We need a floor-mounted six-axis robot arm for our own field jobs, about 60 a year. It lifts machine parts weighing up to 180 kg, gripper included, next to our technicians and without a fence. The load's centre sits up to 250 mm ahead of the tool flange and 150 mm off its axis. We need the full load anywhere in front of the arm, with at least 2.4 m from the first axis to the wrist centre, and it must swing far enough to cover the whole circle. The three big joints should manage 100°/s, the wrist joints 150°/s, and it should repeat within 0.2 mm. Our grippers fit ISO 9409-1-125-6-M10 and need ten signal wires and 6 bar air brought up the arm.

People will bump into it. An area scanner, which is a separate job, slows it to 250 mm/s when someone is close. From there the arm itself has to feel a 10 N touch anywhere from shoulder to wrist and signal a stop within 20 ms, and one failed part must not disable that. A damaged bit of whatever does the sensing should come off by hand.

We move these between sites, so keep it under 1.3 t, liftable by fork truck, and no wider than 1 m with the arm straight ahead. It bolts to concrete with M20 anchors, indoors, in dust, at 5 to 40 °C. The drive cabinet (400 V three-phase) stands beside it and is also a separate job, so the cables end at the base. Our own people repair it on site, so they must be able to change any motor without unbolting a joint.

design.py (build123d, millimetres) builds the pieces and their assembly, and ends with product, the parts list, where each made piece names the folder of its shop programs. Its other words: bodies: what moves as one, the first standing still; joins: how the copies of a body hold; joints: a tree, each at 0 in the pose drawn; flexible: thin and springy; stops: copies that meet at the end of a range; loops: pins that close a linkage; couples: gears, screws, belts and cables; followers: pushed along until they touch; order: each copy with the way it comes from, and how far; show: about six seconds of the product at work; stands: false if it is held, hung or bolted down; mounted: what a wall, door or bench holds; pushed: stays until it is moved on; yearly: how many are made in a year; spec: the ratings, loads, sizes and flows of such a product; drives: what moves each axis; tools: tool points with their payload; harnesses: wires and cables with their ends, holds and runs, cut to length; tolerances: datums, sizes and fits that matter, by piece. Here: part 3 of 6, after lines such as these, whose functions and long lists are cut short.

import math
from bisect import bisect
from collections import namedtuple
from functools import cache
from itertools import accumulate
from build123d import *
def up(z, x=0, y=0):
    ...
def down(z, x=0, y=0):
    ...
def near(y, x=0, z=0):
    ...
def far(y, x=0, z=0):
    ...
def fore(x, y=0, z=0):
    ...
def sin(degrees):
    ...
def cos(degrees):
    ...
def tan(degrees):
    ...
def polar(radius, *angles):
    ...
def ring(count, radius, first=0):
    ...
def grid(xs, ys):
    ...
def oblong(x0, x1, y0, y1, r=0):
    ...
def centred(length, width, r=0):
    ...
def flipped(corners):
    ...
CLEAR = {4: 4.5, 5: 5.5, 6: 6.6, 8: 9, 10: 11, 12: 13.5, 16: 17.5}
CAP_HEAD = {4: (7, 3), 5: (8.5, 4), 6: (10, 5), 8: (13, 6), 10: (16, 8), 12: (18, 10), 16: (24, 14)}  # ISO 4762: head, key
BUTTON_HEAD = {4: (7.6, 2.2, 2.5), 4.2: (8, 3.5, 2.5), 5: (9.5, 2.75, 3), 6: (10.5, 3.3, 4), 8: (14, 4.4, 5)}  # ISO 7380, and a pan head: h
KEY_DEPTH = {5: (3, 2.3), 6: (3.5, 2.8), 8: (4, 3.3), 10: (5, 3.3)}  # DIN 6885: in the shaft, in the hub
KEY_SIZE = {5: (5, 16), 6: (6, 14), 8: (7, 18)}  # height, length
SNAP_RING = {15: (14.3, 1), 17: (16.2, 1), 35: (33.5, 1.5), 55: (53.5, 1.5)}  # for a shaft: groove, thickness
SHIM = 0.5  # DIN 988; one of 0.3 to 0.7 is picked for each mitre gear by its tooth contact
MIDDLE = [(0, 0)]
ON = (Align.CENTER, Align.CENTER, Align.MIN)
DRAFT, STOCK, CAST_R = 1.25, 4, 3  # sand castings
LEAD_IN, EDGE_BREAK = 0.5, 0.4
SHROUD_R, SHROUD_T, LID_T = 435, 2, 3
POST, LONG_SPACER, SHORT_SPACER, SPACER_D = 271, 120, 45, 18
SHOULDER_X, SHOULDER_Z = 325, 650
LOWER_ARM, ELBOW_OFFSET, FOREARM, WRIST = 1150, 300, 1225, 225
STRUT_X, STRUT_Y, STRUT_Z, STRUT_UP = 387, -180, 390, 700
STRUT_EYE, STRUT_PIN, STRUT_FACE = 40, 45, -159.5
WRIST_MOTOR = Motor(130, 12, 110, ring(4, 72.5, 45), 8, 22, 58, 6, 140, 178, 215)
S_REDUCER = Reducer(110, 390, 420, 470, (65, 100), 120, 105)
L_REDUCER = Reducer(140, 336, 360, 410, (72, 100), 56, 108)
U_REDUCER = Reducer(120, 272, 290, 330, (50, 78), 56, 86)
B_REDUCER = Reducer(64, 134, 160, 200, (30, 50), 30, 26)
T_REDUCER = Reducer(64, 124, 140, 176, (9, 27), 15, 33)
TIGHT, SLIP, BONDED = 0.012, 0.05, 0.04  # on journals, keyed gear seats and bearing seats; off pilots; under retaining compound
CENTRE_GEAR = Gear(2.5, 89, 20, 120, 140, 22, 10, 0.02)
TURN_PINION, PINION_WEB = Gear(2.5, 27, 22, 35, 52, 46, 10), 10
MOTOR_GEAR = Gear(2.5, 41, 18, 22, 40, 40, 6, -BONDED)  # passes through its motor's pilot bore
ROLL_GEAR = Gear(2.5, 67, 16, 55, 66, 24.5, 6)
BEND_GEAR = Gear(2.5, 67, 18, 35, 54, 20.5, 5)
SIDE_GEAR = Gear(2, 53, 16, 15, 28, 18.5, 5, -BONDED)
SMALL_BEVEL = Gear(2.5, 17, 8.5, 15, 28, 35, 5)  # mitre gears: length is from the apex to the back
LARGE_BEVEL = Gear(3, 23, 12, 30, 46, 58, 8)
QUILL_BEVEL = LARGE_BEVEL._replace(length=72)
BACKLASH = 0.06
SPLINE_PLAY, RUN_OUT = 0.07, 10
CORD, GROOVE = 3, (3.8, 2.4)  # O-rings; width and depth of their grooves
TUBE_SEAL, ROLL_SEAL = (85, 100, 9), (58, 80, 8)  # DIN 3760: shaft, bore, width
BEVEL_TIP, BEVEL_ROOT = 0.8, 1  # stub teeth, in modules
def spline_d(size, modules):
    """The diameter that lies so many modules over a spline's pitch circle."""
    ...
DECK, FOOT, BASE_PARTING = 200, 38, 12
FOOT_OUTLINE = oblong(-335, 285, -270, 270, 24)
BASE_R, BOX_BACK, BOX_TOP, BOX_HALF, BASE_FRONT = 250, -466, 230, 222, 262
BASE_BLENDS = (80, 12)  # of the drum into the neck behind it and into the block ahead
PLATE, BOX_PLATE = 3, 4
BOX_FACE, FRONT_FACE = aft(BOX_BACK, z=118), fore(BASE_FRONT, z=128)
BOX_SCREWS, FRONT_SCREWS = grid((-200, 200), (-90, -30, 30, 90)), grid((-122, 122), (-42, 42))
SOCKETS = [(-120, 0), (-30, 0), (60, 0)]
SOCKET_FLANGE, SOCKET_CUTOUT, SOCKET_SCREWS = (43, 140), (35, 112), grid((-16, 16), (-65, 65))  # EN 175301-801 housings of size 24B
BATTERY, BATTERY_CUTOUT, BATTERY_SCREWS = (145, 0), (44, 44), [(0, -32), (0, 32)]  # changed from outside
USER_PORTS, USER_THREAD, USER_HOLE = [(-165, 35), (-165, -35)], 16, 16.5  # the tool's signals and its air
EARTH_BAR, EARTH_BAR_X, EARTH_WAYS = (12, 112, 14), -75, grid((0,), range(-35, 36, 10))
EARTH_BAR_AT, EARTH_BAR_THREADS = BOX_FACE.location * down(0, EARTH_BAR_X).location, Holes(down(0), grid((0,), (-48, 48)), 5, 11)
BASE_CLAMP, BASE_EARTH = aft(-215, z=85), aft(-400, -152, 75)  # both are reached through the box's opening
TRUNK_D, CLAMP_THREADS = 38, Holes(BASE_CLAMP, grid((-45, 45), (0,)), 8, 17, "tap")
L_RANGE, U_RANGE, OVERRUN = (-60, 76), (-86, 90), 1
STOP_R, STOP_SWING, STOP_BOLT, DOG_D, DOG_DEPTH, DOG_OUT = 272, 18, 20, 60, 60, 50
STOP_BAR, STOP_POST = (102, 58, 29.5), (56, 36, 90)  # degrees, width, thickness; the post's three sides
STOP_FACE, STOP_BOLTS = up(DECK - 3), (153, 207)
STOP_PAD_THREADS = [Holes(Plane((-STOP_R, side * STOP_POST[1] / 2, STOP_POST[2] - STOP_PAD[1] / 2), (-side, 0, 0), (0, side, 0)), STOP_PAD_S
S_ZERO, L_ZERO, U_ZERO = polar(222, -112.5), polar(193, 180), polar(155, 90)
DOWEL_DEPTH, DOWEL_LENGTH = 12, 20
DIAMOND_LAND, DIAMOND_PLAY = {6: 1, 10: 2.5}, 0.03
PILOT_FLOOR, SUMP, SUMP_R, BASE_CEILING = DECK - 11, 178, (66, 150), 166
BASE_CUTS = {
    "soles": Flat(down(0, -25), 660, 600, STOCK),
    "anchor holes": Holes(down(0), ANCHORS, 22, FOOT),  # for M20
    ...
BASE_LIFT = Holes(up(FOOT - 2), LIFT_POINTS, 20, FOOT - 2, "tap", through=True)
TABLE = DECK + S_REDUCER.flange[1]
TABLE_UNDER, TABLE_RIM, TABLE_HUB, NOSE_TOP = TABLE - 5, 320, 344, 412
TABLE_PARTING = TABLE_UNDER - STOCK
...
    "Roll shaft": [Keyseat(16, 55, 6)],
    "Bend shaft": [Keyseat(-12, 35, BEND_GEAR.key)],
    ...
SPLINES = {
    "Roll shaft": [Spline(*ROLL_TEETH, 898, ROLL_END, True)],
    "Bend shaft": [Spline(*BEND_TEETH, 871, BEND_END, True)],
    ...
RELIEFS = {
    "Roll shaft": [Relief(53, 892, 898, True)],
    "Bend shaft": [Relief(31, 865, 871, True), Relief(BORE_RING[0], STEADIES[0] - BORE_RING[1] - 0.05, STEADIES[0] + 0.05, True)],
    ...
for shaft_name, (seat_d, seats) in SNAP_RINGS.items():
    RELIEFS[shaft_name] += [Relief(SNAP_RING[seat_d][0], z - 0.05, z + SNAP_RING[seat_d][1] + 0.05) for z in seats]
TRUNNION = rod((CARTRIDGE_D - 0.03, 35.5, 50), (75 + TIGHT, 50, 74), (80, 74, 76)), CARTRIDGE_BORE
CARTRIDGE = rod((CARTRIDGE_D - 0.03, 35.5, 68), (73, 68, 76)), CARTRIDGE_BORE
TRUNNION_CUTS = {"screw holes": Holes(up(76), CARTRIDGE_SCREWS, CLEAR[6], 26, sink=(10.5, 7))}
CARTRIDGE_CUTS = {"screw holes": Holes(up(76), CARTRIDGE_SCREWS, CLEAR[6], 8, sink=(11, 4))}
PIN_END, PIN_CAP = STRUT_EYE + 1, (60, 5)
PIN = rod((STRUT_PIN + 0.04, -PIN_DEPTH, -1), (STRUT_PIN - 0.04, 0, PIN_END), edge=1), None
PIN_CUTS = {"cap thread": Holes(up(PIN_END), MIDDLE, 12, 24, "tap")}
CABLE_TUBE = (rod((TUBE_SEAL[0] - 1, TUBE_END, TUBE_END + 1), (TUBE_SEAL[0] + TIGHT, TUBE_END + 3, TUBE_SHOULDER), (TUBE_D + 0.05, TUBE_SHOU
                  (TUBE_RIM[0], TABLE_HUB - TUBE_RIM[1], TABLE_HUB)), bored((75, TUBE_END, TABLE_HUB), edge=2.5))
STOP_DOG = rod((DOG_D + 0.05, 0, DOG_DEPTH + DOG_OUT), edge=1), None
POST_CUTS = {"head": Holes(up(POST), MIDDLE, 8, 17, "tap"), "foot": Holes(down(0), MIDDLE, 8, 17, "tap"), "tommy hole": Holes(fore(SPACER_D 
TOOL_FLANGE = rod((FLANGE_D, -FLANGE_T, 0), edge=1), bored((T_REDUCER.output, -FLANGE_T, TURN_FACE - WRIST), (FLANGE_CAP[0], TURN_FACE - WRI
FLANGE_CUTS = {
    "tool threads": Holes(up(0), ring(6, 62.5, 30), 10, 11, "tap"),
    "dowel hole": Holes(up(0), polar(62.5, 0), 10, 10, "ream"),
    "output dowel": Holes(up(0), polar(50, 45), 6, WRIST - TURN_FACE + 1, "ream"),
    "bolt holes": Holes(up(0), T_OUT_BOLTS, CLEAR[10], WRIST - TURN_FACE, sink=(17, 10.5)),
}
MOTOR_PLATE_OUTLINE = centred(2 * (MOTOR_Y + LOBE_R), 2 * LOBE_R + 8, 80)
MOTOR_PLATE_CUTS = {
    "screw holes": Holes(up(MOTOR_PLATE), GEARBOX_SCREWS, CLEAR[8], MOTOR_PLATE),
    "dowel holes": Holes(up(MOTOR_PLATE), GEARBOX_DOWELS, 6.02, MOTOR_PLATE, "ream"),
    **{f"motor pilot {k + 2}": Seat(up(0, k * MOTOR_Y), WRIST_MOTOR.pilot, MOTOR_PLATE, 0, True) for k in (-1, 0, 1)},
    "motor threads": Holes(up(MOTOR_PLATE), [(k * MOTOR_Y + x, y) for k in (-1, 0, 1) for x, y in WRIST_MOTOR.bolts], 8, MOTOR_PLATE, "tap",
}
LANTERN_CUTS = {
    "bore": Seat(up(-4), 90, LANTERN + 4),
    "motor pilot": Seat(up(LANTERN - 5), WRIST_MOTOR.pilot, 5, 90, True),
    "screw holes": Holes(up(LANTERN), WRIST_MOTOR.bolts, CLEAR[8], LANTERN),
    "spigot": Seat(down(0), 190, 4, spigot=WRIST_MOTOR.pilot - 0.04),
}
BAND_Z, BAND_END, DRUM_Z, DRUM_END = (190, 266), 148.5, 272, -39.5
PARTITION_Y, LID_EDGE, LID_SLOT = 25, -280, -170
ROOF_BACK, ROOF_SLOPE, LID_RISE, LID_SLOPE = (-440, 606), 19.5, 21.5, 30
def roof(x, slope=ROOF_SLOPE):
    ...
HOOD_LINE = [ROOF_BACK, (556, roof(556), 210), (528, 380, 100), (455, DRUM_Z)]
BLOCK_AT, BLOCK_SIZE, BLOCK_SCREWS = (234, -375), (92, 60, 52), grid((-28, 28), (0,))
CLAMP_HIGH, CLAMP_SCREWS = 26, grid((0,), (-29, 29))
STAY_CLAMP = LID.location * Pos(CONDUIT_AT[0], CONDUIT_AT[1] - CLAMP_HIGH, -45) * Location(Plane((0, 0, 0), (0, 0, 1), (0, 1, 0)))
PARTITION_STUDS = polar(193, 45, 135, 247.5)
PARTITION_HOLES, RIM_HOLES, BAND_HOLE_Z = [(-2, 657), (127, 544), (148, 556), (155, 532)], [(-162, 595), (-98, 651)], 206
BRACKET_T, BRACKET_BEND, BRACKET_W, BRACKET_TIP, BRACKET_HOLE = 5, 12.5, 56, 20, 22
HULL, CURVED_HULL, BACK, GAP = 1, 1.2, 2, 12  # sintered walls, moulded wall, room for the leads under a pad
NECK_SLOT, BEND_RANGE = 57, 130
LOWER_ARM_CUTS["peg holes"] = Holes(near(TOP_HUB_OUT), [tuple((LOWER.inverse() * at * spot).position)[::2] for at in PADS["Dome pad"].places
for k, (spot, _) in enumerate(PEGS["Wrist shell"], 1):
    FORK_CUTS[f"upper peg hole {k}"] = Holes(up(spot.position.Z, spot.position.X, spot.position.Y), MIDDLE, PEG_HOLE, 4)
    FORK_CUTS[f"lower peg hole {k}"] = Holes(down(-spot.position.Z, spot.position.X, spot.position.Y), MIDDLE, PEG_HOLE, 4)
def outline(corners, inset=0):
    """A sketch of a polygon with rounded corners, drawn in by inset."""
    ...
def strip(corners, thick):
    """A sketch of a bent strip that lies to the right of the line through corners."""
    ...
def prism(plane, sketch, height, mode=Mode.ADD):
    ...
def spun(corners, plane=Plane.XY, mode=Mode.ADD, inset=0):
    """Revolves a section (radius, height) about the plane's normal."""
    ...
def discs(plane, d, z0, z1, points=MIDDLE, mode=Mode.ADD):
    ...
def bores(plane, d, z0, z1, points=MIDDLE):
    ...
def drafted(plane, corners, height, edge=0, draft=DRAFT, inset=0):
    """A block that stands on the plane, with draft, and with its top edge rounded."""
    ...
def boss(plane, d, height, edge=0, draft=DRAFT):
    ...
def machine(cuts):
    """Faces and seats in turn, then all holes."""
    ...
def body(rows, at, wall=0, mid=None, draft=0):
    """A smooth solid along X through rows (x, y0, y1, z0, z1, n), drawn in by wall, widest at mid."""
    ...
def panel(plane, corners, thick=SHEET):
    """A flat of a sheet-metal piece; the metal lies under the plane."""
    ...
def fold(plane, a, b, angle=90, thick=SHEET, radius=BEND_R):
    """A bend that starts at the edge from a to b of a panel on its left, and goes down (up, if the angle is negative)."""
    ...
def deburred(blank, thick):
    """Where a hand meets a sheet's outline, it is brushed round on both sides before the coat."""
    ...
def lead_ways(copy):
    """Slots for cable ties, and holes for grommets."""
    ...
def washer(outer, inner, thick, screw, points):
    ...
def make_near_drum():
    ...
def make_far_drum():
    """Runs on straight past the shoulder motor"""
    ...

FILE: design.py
def make_partition():
    """Closes the hood toward the lower arm; a flange under the hood stiffens its tail."""
    face, t, start, end = near(PARTITION_Y), SHROUD_T, -265, 270
    top = Plane(Pos(0, PARTITION_Y, roof(0)) * Rot(0, -ROOF_SLOPE, 0)).offset(-t - 1)
    side = Plane(top.origin, top.x_dir, face.z_dir)
    with BuildPart() as wall:
        prism(face, outline([*HOOD_LINE, (ROOF_BACK[0], DRUM_Z)], t + 1), -t)
        prism(face, outline([(-270, 1000), (-270, 650), (-110, 650), (290, 420), (600, 420), (600, 1000)]), -t, Mode.INTERSECT)
        prism(side, outline(oblong(-400, end + t, -2 * t, t)), -t, Mode.SUBTRACT)
        fold(side, (end, -2 * t), (start, -2 * t), 90, t, t)
        panel(top, [(start, 2 * t), (end, 2 * t), (end, 40, 8), (start, 40, 8)], t)
        bores(near(PARTITION_Y, SHOULDER_X, SHOULDER_Z), L_REDUCER.body + 4, -t, 0)
        bores(near(PARTITION_Y, SHOULDER_X, SHOULDER_Z), CLEAR[8], -t, 0, PARTITION_STUDS)
        bores(near(PARTITION_Y, SHOULDER_X, SHOULDER_Z), CLEAR[10], -t, 0, L_ZERO)
        bores(face, CLEAR[5], -t, 0, PARTITION_HOLES)
    return wall.part


def radial(angle, z):
    return Plane((*polar(SHROUD_R, angle)[0], z), z_dir=(cos(angle), sin(angle), 0))


def pierced(wall, spots):
    with BuildPart() as piece:
        add(wall)
        for angle, z in spots:
            bores(radial(angle, z), CLEAR[5], -4, 1)
    return piece.part


BAND_SEAT, DRUM_SEAT = TABLE - S_REDUCER.flange[0], TABLE_UNDER - BRACKET_T


def raw_near_shroud():
    return pierced(make_near_drum(), grid(DRUM_BRACKETS[:3], (DRUM_SEAT + BRACKET_HOLE,)) + RIM_HOLES)


def make_near_shroud():
    return deburred(raw_near_shroud(), SHROUD_T)


def raw_far_shroud():
    with BuildPart() as wall:
        add(pierced(make_far_drum(), grid(DRUM_BRACKETS[3:], (DRUM_SEAT + BRACKET_HOLE,))))
        bores(near(SHROUD_R), CLEAR[8], 0, SHROUD_T, SHROUD_POSTS)
    return wall.part


def make_far_shroud():
    return deburred(raw_far_shroud(), SHROUD_T)


def raw_shroud_band():
    with BuildPart() as band:
        across = Plane.XZ * outline(oblong(SHROUD_R - SHROUD_T, SHROUD_R, *BAND_Z))
        revolve(across.rotate(Axis.Z, -BAND_END), Axis.Z, 2 * BAND_END)
    return pierced(band.part, grid(BAND_BRACKETS, (BAND_SEAT + BRACKET_HOLE, BAND_HOLE_Z)))


def make_shroud_band():
    return deburred(raw_shroud_band(), SHROUD_T)


BRACKET_END = SHROUD_R - SHROUD_T - 0.1


def make_shroud_bracket():
    with BuildPart() as bracket:
        prism(near(BRACKET_W / 2), strip([(BRACKET_END, 30), (BRACKET_END, 0, BRACKET_BEND), (BRACKET_R - 10, 0)], BRACKET_T), BRACKET_W)
        taper = [(BRACKET_R - 10, BRACKET_W / 2, 4), (BRACKET_R + 20, BRACKET_W / 2), (400, BRACKET_TIP / 2), (SHROUD_R, BRACKET_TIP / 2)]
        prism(Plane.XY, outline(taper + flipped(taper)[::-1]), 30, Mode.INTERSECT)
        bores(up(0, BRACKET_R), CLEAR[8], 0, BRACKET_T)
        bores(fore(BRACKET_END, z=BRACKET_HOLE), 5, -BRACKET_T, 0)
        lead_ways("Shroud bracket-7")
    return bracket.part


def make_conduit_stay():
    """Holds the conduit's lower end under the lid"""
    t, y, z = BRACKET_T, STAY_CLAMP.position.Y - BRACKET_T, STAY_FACE.origin.Z
    with BuildPart() as stay:
        panel(down(z), [(126, 124, 8), (214, 124, 8), (214, -y - BRACKET_BEND), (126, -y - BRACKET_BEND)], t)
        fold(down(z), (214, -y - BRACKET_BEND), (126, -y - BRACKET_BEND), 90, t, BRACKET_BEND - t)
        panel(near(y), [(126, z + BRACKET_BEND), (214, z + BRACKET_BEND), (214, 400), (240, 452, 6), (166, 495, 6), (126, 420)], t)
        bores(STAY_FACE, CLEAR[8], 0, t, STAY_SCREWS)
        bores(Plane(STAY_CLAMP), CLEAR[6], -t, 0, CLAMP_SCREWS)
    return stay.part


def make_shroud_block():
    length, width, high = BLOCK_SIZE
    with BuildPart() as block:
        for wall, mode in ((0, Mode.ADD), (2.5, Mode.SUBTRACT)):
            with BuildPart(up(GAP + high / 2), mode=mode) as cushion:
                Box(length - 2 * wall, width - 2 * wall, high - 2 * wall)
                fillet(cushion.edges(), 10 - wall)
        discs(Plane.XY, 12, 0, GAP + 6, BLOCK_SCREWS)
        bores(Plane.XY, 3.3, 0, 14, BLOCK_SCREWS)
        bores(up(GAP), 24, 0, 3)  # lets the powder out
    return block.part

# ---------------------------------------------------------------- castings: outside, core, and the piece as machined


@cache
def base_outside():
    parting = up(BASE_PARTING)
    box = [(BOX_BACK - 6, -BOX_HALF, 12), (-305, -BOX_HALF, 25), (-305, BOX_HALF, 25), (BOX_BACK - 6, BOX_HALF, 12)]
    with BuildPart() as tower:
        add(boss(parting, 2 * BASE_R, DECK + STOCK - BASE_PARTING))
        add(drafted(parting, oblong(-320, BASE_FRONT + 7, -152, 152, 8), 199.5 - BASE_PARTING))
        for end, radius in zip((0, -1), BASE_BLENDS):
            fillet(tower.edges().filter_by(GeomType.PARABOLA).group_by(Axis.X)[end], radius)
    with BuildPart() as casting:
        add(drafted(parting, FOOT_OUTLINE, FOOT - BASE_PARTING, 4))
        add(tower.part)
        fillet(casting.edges(Select.NEW), 8)
        add(drafted(parting, box, BOX_TOP - BASE_PARTING, 5, 1.1))
        fillet(casting.edges(Select.NEW).filter_by_position(Axis.Z, FOOT - 0.1, BOX_TOP), CAST_R)
        for x, y in grid((-203, -106), (-268, 268)):  # datum lugs
            add(drafted(up(BASE_PARTING, x, y), centred(38, 22, 8), FOOT + 2 - BASE_PARTING, 3))
        add(drafted(parting, oblong(266, 302, -24, 24, 10), 57, 7))  # front lug
        fillet(casting.edges(Select.NEW), CAST_R)
        add(drafted(parting, oblong(288, 308, -13, 13, 8), 46, 6))  # its nose
        for x0, x1, y0, y1 in ((-322, -87, 160, 268), (95, 282, 160, 268), (-322, -87, -268, -160), (95, 282, -268, -160)):
            add(drafted(down(BASE_PARTING), oblong(x0, x1, y0, y1, 24), BASE_PARTING + 3, draft=10))
        add(drafted(down(BASE_PARTING), box, 7, draft=5))
    return casting.part


@cache
def base_core():
    with BuildPart() as core:
        hole, rim = TUBE_SEAL[1] / 2 - STOCK, PILOT_FLOOR + 2
        spun([(0, 25), (BASE_R - 18, 25, 10), (BASE_R - 18, BASE_CEILING, 10), (hole, BASE_CEILING, 5), (hole, rim), (SUMP_R[0], rim), (SUMP_R[0], SUMP, 4), (SUMP_R[1], SUMP, 4),
              (SUMP_R[1], DECK + 40), (0, DECK + 40)])
        for x0, x1, half, top in ((-400, BASE_FRONT - 20, 135, BASE_CEILING), (BOX_BACK + 20, -322, BOX_HALF - 18, BOX_TOP - 14)):
            with BuildPart() as chamber:
                prism(up(25), outline(oblong(x0, x1, -half, half)), top - 25)
                fillet(chamber.edges(), 10)
        prism(BOX_FACE.offset(-30), outline(centred(370, 150, 20)), 70)
        prism(FRONT_FACE.offset(-30), outline(centred(215, 64, 20)), 70)
        add(boss(BASE_EARTH.offset(-90), 40, 92.5, 3), mode=Mode.SUBTRACT)
        for x, _ in CLAMP_THREADS.points:
            prism(BASE_CLAMP, outline(oblong(x - 17, x + 17, -70, 17, 8)), -24, Mode.SUBTRACT)
    return core.part


def machined(outside, core, cuts):
    with BuildPart() as piece:
        add(outside)
        add(core, mode=Mode.SUBTRACT)
        machine(cuts)
    return piece.part


def make_base():
    return machined(base_outside(), base_core(), {**BASE_CUTS, "clamp threads": CLAMP_THREADS, "lifting threads": BASE_LIFT})


@cache
def turntable_outside():
    parting, z0, top = up(TABLE_PARTING), TABLE_PARTING, SHOULDER_Z + CHEEK_R
    lean = (top - z0) * tan(DRAFT)
    with BuildPart() as tower:
        reach = CHEEK_R * tan(45 - DRAFT / 2)
        prism(near(200), outline([(SHOULDER_X - reach - lean, z0), (SHOULDER_X + reach + lean, z0), (SHOULDER_X + reach, top, CHEEK_R), (SHOULDER_X - reach, top, CHEEK_R)]), 130)
        prism(fore(0), outline([(CHEEK_FACE - 3 - lean, z0), (CHEEK_BACK + 1 + lean, z0), (CHEEK_BACK + 1, top + 1), (CHEEK_FACE - 3, top + 1)]), 600, Mode.INTERSECT)
        fillet(tower.edges().filter_by_position(Axis.Y, CHEEK_BACK, 300).filter_by_position(Axis.Z, z0 + 1, top), 16)
        add(drafted(parting, oblong(NOSE_BACK, NOSE_FRONT, 0, 130, 20), NOSE_TOP + 1 - z0, 14))  # the nose's root, which takes the strut's moment
        fillet(tower.edges(Select.NEW), NOSE_BLEND)
        add(boss(CHEEK_EYE.offset(-8), 34, 8))
    with BuildPart() as sweep_back:
        spun([(198, z0), (236, z0), (236 - lean, top), (198 + lean, top)])
        prism(near(260), outline([(-190, z0), (165, z0), (155, 735), (-40, 560, 300), (-185, 325)]), 150, Mode.INTERSECT)
    with BuildPart() as casting:
        spun([(0, z0), (238, z0), (237, TABLE_RIM + 1, 4), (188, TABLE_RIM + 1, 5), (186, TABLE_HUB, 5), (0, TABLE_HUB)])
        add(drafted(up(z0, S_MOTOR_X), centred(S_MOTOR_PAD, S_MOTOR_PAD, 24), S_MOTOR_FACE.origin.Z + 3 - z0))
        fillet(casting.edges(Select.NEW), CAST_R)
        add(drafted(parting, oblong(NOSE_BACK, NOSE_FRONT, -116, 130, 20), NOSE_TOP + 1 - z0, 14))
        fillet(casting.edges(Select.NEW), CAST_R)
        add(drafted(parting, oblong(STRUT_X - PIN_LUG, STRUT_X + PIN_LUG, STRUT_FACE - 6, -96, 8), STRUT_Z + PIN_LUG - 2 - z0, 4))
        fillet(casting.edges(Select.NEW), CAST_R)
        add([tower.part, sweep_back.part])
    return casting.part


@cache
def turntable_core():
    with BuildPart() as pocket:
        add(drafted(up(TABLE_PARTING - 30), oblong(214, 400, -84, 160, 14), NOSE_TOP + 6 - TABLE_PARTING, 8, 0))
        # The nose's front wall runs on through the tower to its far wall
        prism(near(160), outline([(214, 270), (400, 270), (400, 620), (136, 620), (130, 366, 10), (214, 366, 10)]), 48)
        prism(up(270), outline(oblong(NOSE_FRONT, 590, 112, 160, 20)), 320)
        bores(near(200, SHOULDER_X, SHOULDER_Z), 2 * CHEEK_R, 0, 300)
        prism(up(250), outline([(200, -52), (STOP_R + 52, -52, 50), (STOP_R + 52, 52, 50), (200, 52)]), 150, Mode.SUBTRACT)  # carries the stop dog
        discs(up(TABLE_PARTING - 20, STOP_R), DOG_D - 2 * STOCK, 0, 112)
    with BuildPart() as core:
        add(pocket.part)
        spun([(0, 260), (116, 260), (116, TABLE + 23, 6), (44, TABLE + 23), (44, 380), (0, 380)])
        discs(up(260, S_MOTOR_X), 76, 0, 128)
        spun([(0, 60), (L_REDUCER.body / 2 - STOCK, 60), (L_REDUCER.body / 2 - STOCK, -38, 6), (53, -38), (53, -120), (0, -120)], CHEEK)
        # The cheek is cut back under the shoulder
        prism(near(230), outline([(424, 260), (600, 260), (600, 596), (536, 596), (522, 470, 100)]), 190)
    return core.part


def make_turntable():
    return machined(turntable_outside(), turntable_core(), {**TURNTABLE_CUTS, **dict(enumerate(TURNTABLE_LIFT))})


def arm_lug(angle):
    return [polar(170, angle - 14)[0], (*polar(228, angle)[0], 10), polar(170, angle + 14)[0]]


def elbow_lug(limit, side):
    """Its face lies flat against the horn's buffer where the two meet."""
    face = HORN_X + side * (HORN_T / 2 + ARM_PARTING * tan(DRAFT) + HORN_PAD[2])
    back, turned_by = face + side * ELBOW_LUG[0], limit - side * OVERRUN
    return [(*tuple(Vector(x, z).rotate(Axis.Z, turned_by) + (0, LOWER_ARM))[:2], r) for x, z, r in ((face, 120, 0), (face, ELBOW_LUG[1], 6), (back, ELBOW_LUG[1], 14), (back, 120, 0))]


@cache
def lower_arm_outside():
    outward, inward = near(ARM_PARTING), far(ARM_PARTING)
    with BuildPart() as casting:
        add(body(ARM_ROWS, ALONG_ARM, mid=ARM_PARTING, draft=3))
        for z, r, out, face in ((0, HUB_R, HUB_OUT, 5), (LOWER_ARM, TOP_HUB_R, TOP_HUB_OUT, ELBOW_FACE + 5)):
            low, high = out - ARM_PARTING, face + STOCK - ARM_PARTING
            spun([(0, low), (r + low * tan(DRAFT), low, 7), (r, 0), (r - high * tan(DRAFT), high), (0, high)], far(ARM_PARTING, 0, z))
        add(boss(near(HUB_OUT + 1), 272, 5, 3, 30))
        add(drafted(Plane(near(HUB_OUT + 1).location * Rot(0, 0, MARK_LAND[0]) * Pos(MARK_LAND[1], 0)), MARK_LAND[2], 4, 2, 10))
        for angle in ARM_LUGS:
            lug = arm_lug(angle)
            add([drafted(outward, lug, 8, 3), drafted(inward, flipped(lug), 65, 3)])
        for lug in map(elbow_lug, U_RANGE, (1, -1)):
            add([drafted(outward, lug, HORN_OUT + ARM_PARTING, 3), drafted(inward, flipped(lug), 8, 3)])
        for angle in EYE_ANGLES:
            land = oblong(TOP_HUB_R - 16, EYE_LAND, -21, 21, 4)
            add([drafted(Plane(side(ARM_PARTING, 0, LOWER_ARM).location * Rot(0, 0, hand * angle)), land, high) for side, hand, high in ((near, 1, 62), (far, -1, 8))])
        for x, z in U_ZERO:
            add([boss(side(ARM_PARTING, x, LOWER_ARM + z), 26, high, 2) for side, high in ((near, ARM_PARTING - TOP_HUB_OUT - 1), (far, 9))])
        add([boss(near(ARM_PARTING, *p), 34, ARM_PARTING - PANEL_SEAT + 3) for p in PANEL_STUDS])
        fillet(casting.edges(Select.NEW), CAST_R)
        add(boss(near(ARM_PARTING, 0, STRUT_UP), 2 * PIN_LUG, ARM_PARTING - STRUT_FACE + 3))
        fillet(casting.edges(Select.NEW), CAST_R)
        add([boss(far(ARM_PARTING, *p), 32, ARM_FAR + 3 - ARM_PARTING) for p in ARM_STUDS])
        fillet(casting.edges(Select.NEW), CAST_R)
        add([boss(far(ARM_PARTING, ARM_MID, z), 130, PORT_FACE + 3 - ARM_PARTING) for z in ARM_PORTS])
        fillet(casting.edges(Select.NEW), CAST_R)
    return casting.part


@cache
def lower_arm_core():
    with BuildPart() as room:
        add(body(ARM_ROOM, ALONG_ARM))
        bores(near(50), 2 * HUB_R - 6, 0, 300)
        bores(near(50, 0, LOWER_ARM), 2 * TOP_HUB_R - 30, 0, 300)
        under, edge = ELBOW_FACE + 5 - ARM_WALL - 2, ELBOW_RELIEF / 2 + ARM_WALL  # the wall dips under the elbow face
        spun([(0, under), (edge, under, 20), (edge + 70, under + 70), (0, under + 70)], far(0, 0, LOWER_ARM), Mode.SUBTRACT)
        bores(near(PIN_BOSS, 0, STRUT_UP), 90, 0, 100)
        bores(near(-140), 30, 0, 60, PANEL_STUDS)
        discs(far(-30), PORT_D, 0, 90, [(ARM_MID, -z) for z in ARM_PORTS])
    with BuildPart() as core:
        add(room.part)
        spun([(0, HUB_OUT + 10), (134, HUB_OUT + 10, 12), (134, 50), (0, 50)], far(0))
        spun([(0, TOP_HUB_OUT + ARM_WALL), (102, TOP_HUB_OUT + ARM_WALL, 12), (102, -40), (0, -40)], far(0, 0, LOWER_ARM))
    return core.part


def make_lower_arm():
    return machined(lower_arm_outside(), lower_arm_core(), {**LOWER_ARM_CUTS, **dict(enumerate(ARM_LIFT))})


def lobes(half, r):
    """The gearbox's section across the forearm."""
    return outline([(0, -r - 3.5), (half + r, -r + 2.5, r - 10), (half + r + 2.5, 0), (half + r, r - 2.5, r - 10), (0, r + 3.5), (-half - r, r - 2.5, r - 10), (-half - r - 2.5, 0), (-half - r, -r + 2.5, r - 10)])


def square_flange(parting, back, front):
    """Where elbow and forearm meet. The plane's x runs along the forearm; the draft falls away to both sides of it."""
    half = [(97.5, 0), (95.3, BARREL_R + 1, 24), (-95.3, BARREL_R + 1, 24), (-97.5, 0)]
    with BuildPart() as flange:
        prism(fore(back), outline(half + flipped(half)[2:0:-1]), front - back)
        prism(near(110), outline([(back, 0), (back + 3, 110), (front - 3, 110), (front, 0), (front - 3, -110), (back + 3, -110)]), 220, Mode.INTERSECT)
    return parting * flange.part


@cache
def elbow_outside():
    along = fore(0, z=ELBOW_OFFSET)
    web = [(-15, 100), (172, 20), *GUSSET, (GUSSET[1][0], 250), (-15, 250)]
    with BuildPart() as casting:
        spun([(0, GEARBOX_BACK - 6), (BARREL_R, GEARBOX_BACK - 3), (BARREL_R, BARREL_FRONT + 3), (0, BARREL_FRONT + 6)], along)
        loft([along.offset(GEARBOX_BACK - 12) * lobes(MOTOR_Y, LOBE_R), along.offset(42) * lobes(MOTOR_Y, LOBE_R), along.offset(130) * lobes(8, 76)], ruled=True)
        prism(up(150), outline([(GEARBOX_BACK - 9, 0), (GEARBOX_BACK - 2, 250), (-80, 250), (-80, -250), (GEARBOX_BACK - 2, -250)]), 300, Mode.SUBTRACT)
        spun([(0, BOSS_FACE - 3), (BOSS_R - 1, BOSS_FACE - 3), (BOSS_R, 0), (BOSS_R - 2, BOSS_BACK + 3), (0, BOSS_BACK + 3)], far(0))
        add([drafted(near(0), web, 9), drafted(far(0), flipped(web), 44, 8)])
        add([square_flange(near(0, z=ELBOW_OFFSET), BARREL_FRONT - 32, BARREL_FRONT + 5.5), drafted(near(0), HORN, HORN_OUT, 2)])
        for x, y in ROOF_STUDS:
            pad = near(0, x, ROOF_SEAT - 15) if y < 0 else far(0, x, ROOF_SEAT - 15)
            add([drafted(side, centred(40, 44, 6), abs(y) + 18) for side in ([pad] if y else [pad, near(0, x, ROOF_SEAT - 15)])])
    return casting.part


@cache
def elbow_core():
    along = fore(0, z=ELBOW_OFFSET)
    with BuildPart() as core:
        prism(along.offset(GEARBOX_BACK - 60), outline(centred(2 * MOTOR_Y + 148, 148, 73)), BULKHEAD - GEARBOX_BACK + 57)
        loft([along.offset(BULKHEAD + 24) * outline(centred(370, 144, 68)), along.offset(118) * outline(centred(150, 126, 60))], ruled=True)
        spun([(0, 0), (39, 0), (39, BULKHEAD + 24), (82, BULKHEAD + 24, 8), (82, 280, 20), (68, 298), (68, BARREL_FRONT + 60), (0, BARREL_FRONT + 60)], along)
        spun([(0, BOSS_FACE - 40), (U_REDUCER.body / 2 - STOCK, BOSS_FACE - 40), (U_REDUCER.body / 2 - STOCK, BOSS_FACE + 40, 6), (53, BOSS_FACE + 40), (53, BOSS_BACK + 40), (0, BOSS_BACK + 40)], far(0))
    return core.part


def make_elbow_housing():
    return machined(elbow_outside(), elbow_core(), {**ELBOW_CUTS, **dict(enumerate(HORN_THREADS))})


@cache
def forearm_outside():
    with BuildPart() as casting:
        back, front = FOREARM_OUTSIDE[0][1], FOREARM_OUTSIDE[-1][1]
        spun([(0, back), *FOREARM_OUTSIDE, (0, front)], fore(0))
        add(square_flange(Plane.XY, back - 1, BARREL_FRONT + FOREARM_FLANGE + 5.5))
        prism(near(110), outline([(back, 0), (back + 3, 110), (front - 3, 110), (front, 0), (front - 3, -110), (back + 3, -110)]), 220, Mode.INTERSECT)
        add([boss(side(0, *p), 34, SLEEVE_HALF + 1) for side in (up, down) for p in FOREARM_STUDS])
        fillet(casting.edges(Select.NEW), CAST_R)
    return casting.part


@cache
def forearm_core():
    with BuildPart() as core:
        spun([(0, FOREARM_INSIDE[0][1]), *FOREARM_INSIDE, (0, FOREARM_INSIDE[-1][1])], fore(0))
    return core.part


def make_forearm():
    with BuildPart() as forearm:
        add(machined(forearm_outside(), forearm_core(), FOREARM_CUTS))
        spun(oblong(HEAD_RELIEF[0], 135, 0, HEAD_RELIEF[1]), fore(BARREL_FRONT + FOREARM_FLANGE), Mode.SUBTRACT)
    return forearm.part


@cache
def neck_outside():
    front = NECK_BACK + NECK_FLANGE
    with BuildPart() as casting:
        discs(fore(0), 2 * NECK_FLANGE_R + 6, NECK_BACK - 6, 0)
        prism(up(-80), outline([(NECK_BACK - 5, 0), (NECK_BACK - 3, 75), (front + 2, 75), (front + 4, 0), (front + 2, -75), (NECK_BACK - 3, -75)]), 160, Mode.INTERSECT)
        discs(fore(0), 2 * NECK_R - 2, front, 0)
        fillet(casting.edges(Select.NEW), 2)
        spun([(0, HEAD_NEAR - 3), (HEAD_R - 1.5, HEAD_NEAR - 3, 5), (HEAD_R, 0), (HEAD_R - 1.5, HEAD_FAR + 3), (0, HEAD_FAR + 3)], far(0))
    return casting.part


@cache
def neck_core():
    with BuildPart() as core:
        relief = [(22, NECK_BACK + 12), (30, NECK_BACK + 28, 6), (30, -96, 6), (22, -78)]  # between the two bearing seats
        spun([(0, NECK_BACK - 45), (22, NECK_BACK - 45), *relief, (22, -52), (35, -43), (41, -37), (41, -24), (38, -14), (38, 18), (20, 18), (20, HEAD_R + 30), (0, HEAD_R + 30)], fore(0))
        spun([(0, HEAD_NEAR - 30), (20, HEAD_NEAR - 30), (20, -30), (38.5, -30, 6), (38.5, 19), (36, 22), (36, HEAD_FAR + 30), (0, HEAD_FAR + 30)], far(0))
    return core.part


NECK_BORE = bored((QUILL_BORE + TIGHT, NECK_BACK, -QUILL_BEVEL.length - SHIM), (50, -QUILL_BEVEL.length - SHIM, -44))[:-2] + [(25, -44)]


def make_wrist_neck():
    front = NECK_BACK + NECK_FLANGE
    with BuildPart() as neck:
        add(machined(neck_outside(), neck_core(), NECK_CUTS))
        spun([(0, NECK_BACK - 9), (80, NECK_BACK - 9), (80, front + 6), (49, front + 6), (49, front), (NECK_FLANGE_R, front), (NECK_FLANGE_R, NECK_BACK), *NECK_BORE, (0, -44)], fore(0), Mode.SUBTRACT)
    return neck.part


@cache
def fork_outside():
    """Parted through both axes; the cheeks straddle the neck's head."""
    with BuildPart() as bridge:
        discs(fore(0), T_REDUCER.flange_d, 60, FORK_FRONT + 10)
        tip = (NECK_R + 2) / sin(BEND_RANGE)
        upper = [(FORK_FRONT + 3, 100), (tip + 100 / tan(180 - BEND_RANGE), 100)]
        prism(near(100), outline([(tip, 0, 32), *flipped(upper)[::-1], (FORK_FRONT + 5.5, 0), *upper]), 200, Mode.INTERSECT)
    with BuildPart() as far_cheek:
        discs(far(0), B_REDUCER.flange_d, 40, FORK_FAR + 10)
        prism(fore(-110), outline([(50.5, 0), (53, 105), (FORK_FAR + 3, 105), (FORK_FAR + 5.5, 0), (FORK_FAR + 3, -105), (53, -105)]), 220, Mode.INTERSECT)
    with BuildPart() as gear_case:
        prism(near(-40), outline(oblong(-SIDE_R, LAY_X + SIDE_R, -SIDE_R, SIDE_R, SIDE_R)), 80)
        prism(fore(-100), outline([(-52.5, 0), (-54.5, 70), (FORK_NEAR - 2.5, 70), (FORK_NEAR - 4.5, 0), (FORK_NEAR - 2.5, -70), (-54.5, -70)]), 300, Mode.INTERSECT)
    with BuildPart() as casting:
        add([bridge.part, gear_case.part, far_cheek.part])
        add([drafted(side(0), oblong(160, FORK_FRONT + 4, -27, 27, 5), FORK_LAND) for side in (up, down)])  # lands for the shells' magnets
        fillet(casting.edges(Select.NEW), CAST_R)
    return casting.part


@cache
def fork_core():
    with BuildPart() as core:
        spun([(0, -140), (48, -140), (48, 0), (B_REDUCER.body / 2 - 8, 48), (B_REDUCER.body / 2 - STOCK, 54), (B_REDUCER.body / 2 - STOCK, 120), (0, 120)], far(0))
        prism(near(GEAR_FLOOR - 3), outline(oblong(-54, 54, -54, 54, 54)), 60)
        spun([(0, -140), (54, -140), (54, GEAR_FLOOR - 3), (21, GEAR_FLOOR - 3), (21, -38), (24.5, -34), (24.5, 0), (0, 0)], far(0, LAY_X))
        with Locations((LAY_X, 0)):
            Sphere(25)
        spun([(0, LAY_X), (24.5, LAY_X), (24.5, FORK_FRONT - 34), (66, FORK_FRONT - 34, 4), (66, FORK_FRONT + 40), (0, FORK_FRONT + 40)], fore(0))
    return core.part


def make_wrist_fork():
    return machined(fork_outside(), fork_core(), FORK_CUTS)


# ---------------------------------------------------------------- gears, shafts and other machined pieces


def flank(module, teeth, radius, play=BACKLASH):
    """Half a tooth's angle at that radius, in radians: a 20 degree involute, radial under its base circle."""
    pitch = module * teeth / 2
    pressure = math.acos(min(pitch * cos(20) / radius, 1))
    return (math.pi * module / 2 - play) / (2 * pitch) + tan(20) - math.radians(20) - math.tan(pressure) + pressure


def keyway(d, width, z0, z1):
    prism(up(z0), outline(oblong(0, d / 2 + KEY_DEPTH[width][1], -width / 2, width / 2)), z1 - z0, Mode.SUBTRACT)


def gear_blank(gear):
    tip = gear.module * (gear.teeth + 2)
    return rod((tip, 0, gear.width), (gear.hub, gear.width, gear.length)), bored((gear.bore - gear.press, 0, gear.length))


def turn(profile):
    outside, inside = profile
    spun([*outside, *(inside or [(0, outside[0][1]), (0, outside[-1][1])])[::-1]])


def spur(gear):
    pitch, step = gear.module * gear.teeth / 2, 2 * math.pi / gear.teeth
    radii = pitch - 1.25 * gear.module, pitch - 0.9 * gear.module, pitch, pitch + gear.module + 0.01

    def point(radius, angle):
        return radius * math.cos(angle), radius * math.sin(angle)

    edges = []
    for k in range(gear.teeth):
        rise, fall = ([point(r, k * step + side * (flank(gear.module, gear.teeth, r) + (r == radii[0]) * 0.1 * gear.module / r)) for r in radii] for side in (-1, 1))
        following = Vector(rise[0]).rotate(Axis.Z, math.degrees(step))
        edges += [Edge.make_line(*rise[:2]), Edge.make_three_point_arc(*rise[1:]), Edge.make_line(rise[-1], fall[-1]), Edge.make_three_point_arc(*fall[:0:-1]),
                  Edge.make_line(fall[1], fall[0]), Edge.make_line(fall[0], following)]
    with BuildPart() as wheel:
        prism(Plane.XY, Face(Wire(edges)), gear.width)
        turn((rod((gear.hub, 1, gear.length)), None))
        spun([(0, 0), *gear_blank(gear)[1], (0, gear.length)], mode=Mode.SUBTRACT)
        keyway(gear.bore, gear.key, 0, gear.length)
    return wheel.part


def cone_point(gear, rise, share=1):
    """Radius and depth from the apex of a mitre gear's back cone, rise over its pitch line, scaled toward the apex."""
    pitch = gear.module * gear.teeth / 2
    return (pitch + rise * cos(45)) * share, (pitch - rise * cos(45)) * share


def bevel_toe(gear):
    return 1 - gear.width * cos(45) / cone_point(gear, 0)[0]


def bevel_blank(gear):
    tip, root, toe = BEVEL_TIP * gear.module, -(BEVEL_ROOT + 0.5) * gear.module, bevel_toe(gear)
    front, heel = cone_point(gear, tip, toe), cone_point(gear, root)
    outside = [front, cone_point(gear, tip), heel, (gear.hub / 2, heel[1]), (gear.hub / 2, gear.length - LEAD_IN), (gear.hub / 2 - LEAD_IN, gear.length)]
    return outside, bored((gear.bore - gear.press, front[1], gear.length))


def bevel_flank(gear, rise):
    """A point of the heel's tooth gap, which lies about the XZ plane."""
    back = cone_point(gear, 0)[0] / cos(45)
    half = (math.pi * cos(45) / gear.teeth - flank(gear.module, gear.teeth / cos(45), back + rise)) * (back + rise)
    r, z = cone_point(gear, rise - half**2 / (2 * back))
    return Vector(r, half, z)


def bevel(gear):
    root, *right = [bevel_flank(gear, rise * gear.module) for rise in (-BEVEL_ROOT, -BEVEL_TIP, 0, BEVEL_TIP + 0.4)]
    left = [Vector(p.X, -p.Y, p.Z) for p in right]
    ends = [Face(Wire([Edge.make_three_point_arc(*(p * s for p in right)), Edge.make_line(right[2] * s, left[2] * s), Edge.make_three_point_arc(*(p * s for p in left[::-1])),
                       Edge.make_three_point_arc(left[0] * s, Vector(root.X, 0, root.Z) * s, right[0] * s)])) for s in (bevel_toe(gear) - 0.15, 1.06)]
    with BuildPart() as gap:
        loft(ends, ruled=True)
    with BuildPart() as wheel:
        turn(bevel_blank(gear))
        with PolarLocations(0, gear.teeth, 180 / gear.teeth):
            add(gap.part, mode=Mode.SUBTRACT)
        keyway(gear.bore, gear.key, 0, gear.length)
    return wheel.part


def make_centre_gear():
    return spur(CENTRE_GEAR)


def make_turn_pinion():
    undercut, = RELIEFS["Turn pinion"]
    with BuildPart() as pinion:
        add(spur(TURN_PINION))
        discs(Plane.XY, undercut.d, 0, PINION_WEB)
        spun([(0, 0), *PINION_BORE, (0, TURN_PINION.length)], mode=Mode.SUBTRACT)
        bores(Plane.XY, undercut.d, undercut.start, undercut.end)
    return pinion.part


def make_motor_gear():
    return spur(MOTOR_GEAR)


def make_roll_gear():
    return spur(ROLL_GEAR)


def make_bend_gear():
    return spur(BEND_GEAR)


def make_side_gear():
    return spur(SIDE_GEAR)


def make_small_bevel():
    return bevel(SMALL_BEVEL)


def make_large_bevel():
    return bevel(LARGE_BEVEL)


def make_quill_bevel():
    return bevel(QUILL_BEVEL)


def spline_outline(spline):
    """The corners of a splined shaft's section, or of the hole that takes it."""
    levels, play = ((-1.1, -0.6, 0, 0.6, 1.25), 0) if spline.inside else ((-1.25, -1.1, 0, 1.25), SPLINE_PLAY)
    side = [(r, math.degrees(flank(spline.module, spline.teeth, r, play))) for r in (spline_d(spline, level) / 2 for level in levels)]
    return [polar(r, 360 * k / spline.teeth + hand * half)[0] for k in range(spline.teeth) for hand in (-1, 1) for r, half in side[::-hand]]


def cut_spline(spline):
    teeth = outline(spline_outline(spline))
    blank = outline(centred(*2 * [spline_d(spline, 3)]))
    prism(up(spline.start), teeth if spline.inside else Face(blank.outer_wire(), [teeth.outer_wire()]), spline.end - spline.start, Mode.SUBTRACT)


def key_floor(seat):
    return Plane((seat.d / 2 - KEY_DEPTH[seat.width][0], 0, seat.z), (0, 0, 1), (1, 0, 0))


def cut_keyseat(seat):
    prism(key_floor(seat), outline(centred(KEY_SIZE[seat.width][1], seat.width, seat.width / 2)), seat.width, Mode.SUBTRACT)


def turned(profile, name=None, cuts=None):
    """A turned piece, with the grooves, splines and keyseats that are listed under its name."""
    with BuildPart() as piece:
        turn(profile)
        for groove in RELIEFS.get(name, ()):
            spun(oblong(groove.d / 2, 0 if groove.inside else groove.d, groove.start, groove.end), mode=Mode.SUBTRACT)
        for spline in SPLINES.get(name, ()):
            cut_spline(spline)
        for seat in KEYSEATS.get(name, ()):
            cut_keyseat(seat)
        machine(cuts or {})
    return piece.part


def make_roll_shaft():
    return turned(ROLL_SHAFT, "Roll shaft")


def make_bend_shaft():
    return turned(BEND_SHAFT, "Bend shaft")


def make_turn_shaft():
    return turned(TURN_SHAFT, "Turn shaft")


def make_quill():
    return turned(QUILL, "Quill")


def make_spindle():
    return turned(SPINDLE, "Spindle")


def make_cross_shaft():
    return turned(CROSS_SHAFT, "Cross shaft")

def make_spline_sleeve():
    return turned(SPLINE_SLEEVE, "Spline sleeve")


def make_coupling():
    with BuildPart() as sleeve:
        add(turned(COUPLING, "Coupling"))
        keyway(WRIST_MOTOR.shaft, WRIST_MOTOR.key, COUPLING[0][0][1], RELIEFS["Coupling"][0].start)
    return sleeve.part


def make_stop_dog():
    return turned(STOP_DOG)


def make_stop_slider():
    arc, width, thick = STOP_BAR
    with BuildPart() as slider:
        revolve((Plane.XZ * outline(oblong(STOP_R - width / 2, STOP_R + width / 2, 0, thick))).rotate(Axis.Z, 180 - arc / 2), Axis.Z, arc)
        fillet(slider.edges().filter_by(Axis.Z), 22)
        with Locations((-STOP_R, 0)):
            Box(*STOP_POST, align=ON)
        with BuildSketch():
            for angle in STOP_BOLTS:
                SlotArc(Edge.make_circle(STOP_R, start_angle=angle - STOP_SWING, end_angle=angle + STOP_SWING), STOP_BOLT + 0.2)
        extrude(amount=thick, mode=Mode.SUBTRACT)
        machine(dict(enumerate(STOP_PAD_THREADS)))
    return slider.part


def make_trunnion():
    return turned(TRUNNION, cuts=TRUNNION_CUTS)


def make_cartridge():
    return turned(CARTRIDGE, cuts=CARTRIDGE_CUTS)


def make_strut_pin():
    return turned(PIN, cuts=PIN_CUTS)


def make_pin_cap():
    return washer(PIN_CAP[0], 0, PIN_CAP[1], 12, MIDDLE)


def make_cable_tube():
    return turned(CABLE_TUBE)


def spacer(length):
    return rod((SPACER_D, 0, length)), [(CLEAR[8] / 2, 0), (CLEAR[8] / 2, length)]


def make_long_spacer():
    return turned(spacer(LONG_SPACER))


def make_short_spacer():
    return turned(spacer(SHORT_SPACER))


def make_post():
    return turned((rod((SPACER_D, 0, POST)), None), cuts=POST_CUTS)


def make_tool_flange():
    return turned(TOOL_FLANGE, cuts=FLANGE_CUTS)


def make_motor_plate():
    with BuildPart() as plate:
        prism(Plane.XY, outline(MOTOR_PLATE_OUTLINE), MOTOR_PLATE)
        machine(MOTOR_PLATE_CUTS)
    return plate.part


def make_motor_lantern():
    with BuildPart() as lantern:
        prism(up(-4), outline(centred(WRIST_MOTOR.square, WRIST_MOTOR.square)), LANTERN + 4)
        machine(LANTERN_CUTS)
    return lantern.part


def cover(corners, screw, points, thick=PLATE):
    with BuildPart() as plate:
        prism(Plane.XY, outline(corners), thick)
        bores(Plane.XY, CLEAR[screw], 0, thick, points)
    return plate.part


def raw_connector_plate():
    with BuildPart() as plate:
        add(cover(centred(426, 208, 8), 6, BOX_SCREWS, BOX_PLATE))
        for x, y in SOCKETS:
            prism(up(0, x, y), outline(centred(*SOCKET_CUTOUT, 3)), BOX_PLATE, Mode.SUBTRACT)
            bores(up(0, x, y), 4, 0, BOX_PLATE, SOCKET_SCREWS)
        prism(up(0, *BATTERY), outline(centred(*BATTERY_CUTOUT, 5)), BOX_PLATE, Mode.SUBTRACT)
        bores(up(0, *BATTERY), 5, 0, BOX_PLATE, BATTERY_SCREWS)
        bores(Plane.XY, USER_HOLE, 0, BOX_PLATE, USER_PORTS)
        bores(up(0, EARTH_BAR_X), CLEAR[5], 0, BOX_PLATE, EARTH_BAR_THREADS.points)
    return plate.part


def make_connector_plate():
    return deburred(raw_connector_plate(), BOX_PLATE)


def make_front_cover():
    return cover(centred(270, 108, 10), 6, FRONT_SCREWS)


def make_gear_cover():
    return cover(oblong(-SIDE_R, LAY_X + SIDE_R, -SIDE_R, SIDE_R, SIDE_R), 5, SIDE_SCREWS)


def make_bend_cover():
    return washer(B_REDUCER.body + 2, 0, PLATE, BEND_COVER.d, BEND_COVER.points)


def make_port_cover():
    return washer(120, 0, PLATE, 5, PORT_SCREWS)


def make_bearing_retainer():
    return washer(126, 80, PLATE, 6, RETAINER_SCREWS)


# ---------------------------------------------------------------- bought parts


def make_cap_screw(d, length):
    head, key = CAP_HEAD[d]
    with BuildPart() as screw:
        spun([(0, -length), (d / 2 - 0.6, -length), (d / 2, 0.6 - length), (d / 2, 0), (head / 2, 0), (head / 2, 0.9 * d), (head / 2 - 0.09 * d, d), (0, d)])
        prism(up(d), outline(ring(6, key / 2 / cos(30))), -0.55 * d, Mode.SUBTRACT)
    return screw.part


def make_button_screw(d, length):
    head, high, key = BUTTON_HEAD[d]
    with BuildPart() as screw:
        spun([(0, -length), (d / 2 - 0.6, -length), (d / 2, 0.6 - length), (d / 2, 0), (head / 2, 0), (head / 2, 0.15 * high), (0.45 * head, 0.4 * high), (0.2 * head, high), (0, high)])
        prism(up(high), outline(ring(6, key / 2 / cos(30))), -0.6 * high, Mode.SUBTRACT)
    return screw.part


def make_grub_screw(d, length):
    with BuildPart() as screw:
        spun([(0, -length), (d / 2 - 0.6, -length), (d / 2, 0.6 - length), (d / 2, 0), (0, 0)])
        prism(Plane.XY, outline(ring(6, d / 4 / cos(30))), -0.4 * length, Mode.SUBTRACT)
    return screw.part


def make_sleeve(outer, inner, length):
    with BuildPart() as sleeve:
        Cylinder(outer / 2, length, align=ON)
        if inner:
            Hole(inner / 2)
    return sleeve.part


def make_diamond_pin(d):
    """A round shank, and a head whose flanks are relieved toward x."""
    shank, half = DOWEL_DEPTH - 1, DIAMOND_LAND[d] / 2
    land_end = math.sqrt((d - DIAMOND_PLAY) ** 2 / 4 - half**2)
    with BuildPart() as pin:
        turn((rod((d, 0, shank), (d - DIAMOND_PLAY, shank, DOWEL_LENGTH)), None))
        for side in (-1, 1):
            corners = [(0.4 * d, 0), (2 * half - 0.4 * d, 2 * land_end), (d, 2 * land_end)]
            prism(up(shank), outline([(side * x, y) for x, y in corners + flipped(corners)[:0:-1]]), DOWEL_LENGTH - shank, Mode.SUBTRACT)
    return pin.part


def make_bearing(bore, outside, width):
    """Inner and outer ring."""
    race, ball, middle = bore / 2 + 0.16 * (outside - bore), 0.07 * (outside - bore), width / 2
    pair = []
    for face, r in ((bore / 2, race), (outside / 2, race + 0.05)):
        with BuildPart() as hoop:
            spun([(face, 0), (r, 0), (r, middle - 2 * ball), (r - ball, middle - ball), (r - ball, middle + ball), (r, middle + 2 * ball), (r, width), (face, width)])
        pair.append(hoop.part)
    return pair


def make_key(width):
    with BuildPart() as key:
        prism(Plane.XY, outline(centred(KEY_SIZE[width][1], width, width / 2)), KEY_SIZE[width][0])
    return key.part


def split_ring(outer, inner, thick):
    with BuildPart() as snap_ring:
        add(make_sleeve(outer, inner, thick))
        prism(Plane.XY, outline(oblong(-outer, 0, -2.5, 2.5)), thick, Mode.SUBTRACT)
    return snap_ring.part


def make_snap_ring(d, width=2.3):
    groove, thick = SNAP_RING[d]
    return split_ring(groove + 2 * width, groove, thick)


def make_bore_ring():
    groove, thick = BORE_RING
    return split_ring(groove, groove - 3.5, thick)


def make_shaft_seal(d, bore, width):
    """Its lip looks along z, toward the grease."""
    r, rim = d / 2, bore / 2
    with BuildPart() as seal:
        spun([(rim, 0), (rim, width), (rim - 2, width), (rim - 2, 2), (r + 3, 2), (r + 2, width - 1), (r, width - 2), (r, width - 3), (r + 1, 0)])
    return seal.part


def make_sealing_cap(bore, width):
    with BuildPart() as cap:
        Cylinder(bore / 2, width, align=ON)
        bores(Plane.XY, bore - 4, 0, width - 2)
    return cap.part


BULKHEAD_BACK = 16


def make_bulkhead(bore):
    """A socket or hose union that a thin nut holds in a plate."""
    with BuildPart() as fitting:
        prism(Plane.XY, outline(ring(6, 11)), 3)
        discs(Plane.XY, 14, 3, 6)
        discs(Plane.XY, USER_THREAD, -BULKHEAD_BACK, 0)
        bores(Plane.XY, bore, -BULKHEAD_BACK if bore < 10 else -4, 6)
    return fitting.part


def make_bulkhead_nut():
    with BuildPart() as nut:
        prism(Plane.XY, outline(ring(6, 12 / cos(30))), 8)
        Hole(USER_THREAD / 2)
    return nut.part


def make_stop_bolt():
    with BuildPart() as bolt:
        turn((rod((16, -22, 0), (STOP_BOLT, 0, 30), (30, 30, 44)), None))
        prism(up(44), outline(ring(6, 5 / cos(30))), -8, Mode.SUBTRACT)
    return bolt.part


def add_key(d, width, z0, z1):
    prism(up(z0), outline(oblong(d / 2 - 1.5, d / 2 + width / 2 - 0.5 - 1.5 * (width > 6), -width / 2, width / 2)), z1 - z0)


def motor_sockets(motor):
    """The mouths of the power and the encoder socket, which look along the shaft."""
    return [(motor.square / 2 + 16, side * 22, 5 - motor.stator) for side in (1, -1)]


def make_motor(motor, thread=None):
    """Stator housing, rotor, brake and encoder of a servo motor; its shaft points along z."""
    half, stator, gap = motor.square / 2, -motor.stator, 0.27 * motor.square
    with BuildPart() as housing:
        prism(Plane.XY, outline(centred(motor.square, motor.square, 10)), -motor.flange)
        discs(Plane.XY, motor.pilot - SLIP, 0, 3)
        flats = [p for k in range(4) for p in polar((half - 3) / cos(14), 90 * k - 14, 90 * k + 14)]
        prism(Plane.XY, outline([(*p, 20) for p in flats]), -motor.brake)
        spun([(0, 0), (0.55 * half, 0), (0.55 * half, -motor.length, 8), (0, -motor.length)])
        for x, y, z in motor_sockets(motor):
            prism(up(z, 0, y), outline(oblong(half - 20, x + 14, -14, 14, 10)), -30)
        spun([(0, 3), (motor.shaft / 2 + 0.05, 3), (motor.shaft / 2 + 0.05, -30), (gap, -30), (gap, stator + 15), (motor.shaft / 2 + 0.05, stator + 15), (motor.shaft / 2 + 0.05, stator),
              (0.7 * half, stator), (0.7 * half, 6 - motor.brake), (0.45 * half, 6 - motor.brake), (0.45 * half, 4 - motor.length), (0, 4 - motor.length)], mode=Mode.SUBTRACT)
        bores(Plane.XY, CLEAR[motor.screw], -motor.flange, 0, motor.bolts)
        spun(oblong((face_ring(motor) - GROOVE[0]) / 2, (face_ring(motor) + GROOVE[0]) / 2, -GROOVE[1], 0), mode=Mode.SUBTRACT)
    with BuildPart() as rotor:
        turn((rod((10, 10 - motor.length, 8 - motor.brake), (motor.shaft, 8 - motor.brake, stator + 15.1), (2 * gap - 1.5, stator + 15.1, -30.1), (motor.shaft, -30.1, motor.reach)), None))
        add_key(motor.shaft, motor.key, motor.reach - 26, motor.reach - 2)
        if thread:
            bores(thread.face, thread.d, -thread.depth, 0)
    with BuildPart() as brake:
        spun(oblong(motor.shaft / 2 + 0.3, 0.7 * half, 6 - motor.brake, stator))
    with BuildPart() as encoder:
        spun(oblong(5.3, 0.45 * half, 12 - motor.length, -motor.brake))
    return housing.part, rotor.part, brake.part, encoder.part


def make_reducer(size, dowels, case_bolts, case_screw, out_bolts, out_screw, sink=0, through=False, spigot=None, spare=None):
    """Case, output, main bearing (two are fitted) and lip seal of a cycloidal reducer."""
    track, wide, front = size.output / 2, size.length / 6, min(10, size.flange[0] - 1)
    bearing = oblong(track - 4, track + 4, 0, wide)
    with BuildPart() as case:
        turn((rod((size.body - SLIP, front, size.flange[0]), (size.flange_d, *size.flange), (size.body - SLIP, size.flange[1], size.length)), None))
        bores(Plane.XY, size.output + 0.2, 0, size.length)
        bores(Plane.XY, CLEAR[case_screw], *size.flange, case_bolts)
        bores(Plane.XY, dowels[0] + 0.02, *size.flange, dowels[1:2])
        bores(up(front), size.output + 9, 0, 5)
        spun(oblong(size.body / 2 - GROOVE[1], size.body / 2, -GROOVE[0] / 2, GROOVE[0] / 2), up(size.o_ring), Mode.SUBTRACT)
        if through:  # a back wall carries the input shaft
            spun([(size.bore / 2 + 0.05, 0.5), (track + 0.1, 0.5), (track + 0.1, 0), (size.body / 2 - 1, 0), (size.body / 2 - 1, 4), (size.bore / 2 + 0.05, 4)], up(size.length))
            bores(up(size.length), CAP_HEAD[out_screw][0] + 1, 0, 4, out_bolts)
        if sink:
            bores(up(size.flange[sink < 0]), CAP_HEAD[case_screw][0] + 1, 0, sink, case_bolts)
        if spare:
            bores(spare.face, spare.d, -spare.depth, 0, spare.points)
        for z in main_bearings(size):
            spun(bearing, up(z), Mode.SUBTRACT)
    with BuildPart() as output:
        turn((rod((size.output - SLIP, 0, size.length)), None))
        if spigot:
            discs(Plane.XY, spigot[0] - SLIP, -4, 0)
            bores(Plane.XY, spigot[1], -4, spigot[2])
        bores(Plane.XY, size.bore + 0.1, -4, size.length)
        bores(Plane.XY, dowels[0] + 0.02, 0, DOWEL_DEPTH, dowels[2:])
        bores(Plane.XY, size.bore + 10.2, 0.45 * size.length - 0.05, 0.6 * size.length + 0.05)
        if through:
            bores(Plane.XY, CLEAR[out_screw], 0, size.length, out_bolts)
            bores(up(size.length), CAP_HEAD[out_screw][0] + 1, -out_screw, 0, out_bolts)
        else:
            bores(Plane.XY, out_screw, 0, 2.2 * out_screw, out_bolts)
        for z in main_bearings(size):
            spun(bearing, up(z), Mode.SUBTRACT, -0.05)
    with BuildPart() as main_bearing:
        spun(bearing)
    with BuildPart() as seal:
        spun([(track + 4.5, 0), (track + 4.5, 5), (track + 3.5, 5), (track + 3.5, 1), (track + 2, 1), (track + 1, 4.5), (track, 4), (track + 1, 0)], up(front))
    return case.part, output.part, main_bearing.part, seal.part


def make_o_ring(middle):
    with BuildPart() as o_ring:
        Torus(middle / 2, CORD / 2)
    return o_ring.part


def case_ring(size):
    return size.body - 2 * GROOVE[1] + CORD


def face_ring(motor):
    return motor.pilot + 10


def main_bearings(size):
    return 0.25 * size.length, 0.75 * size.length
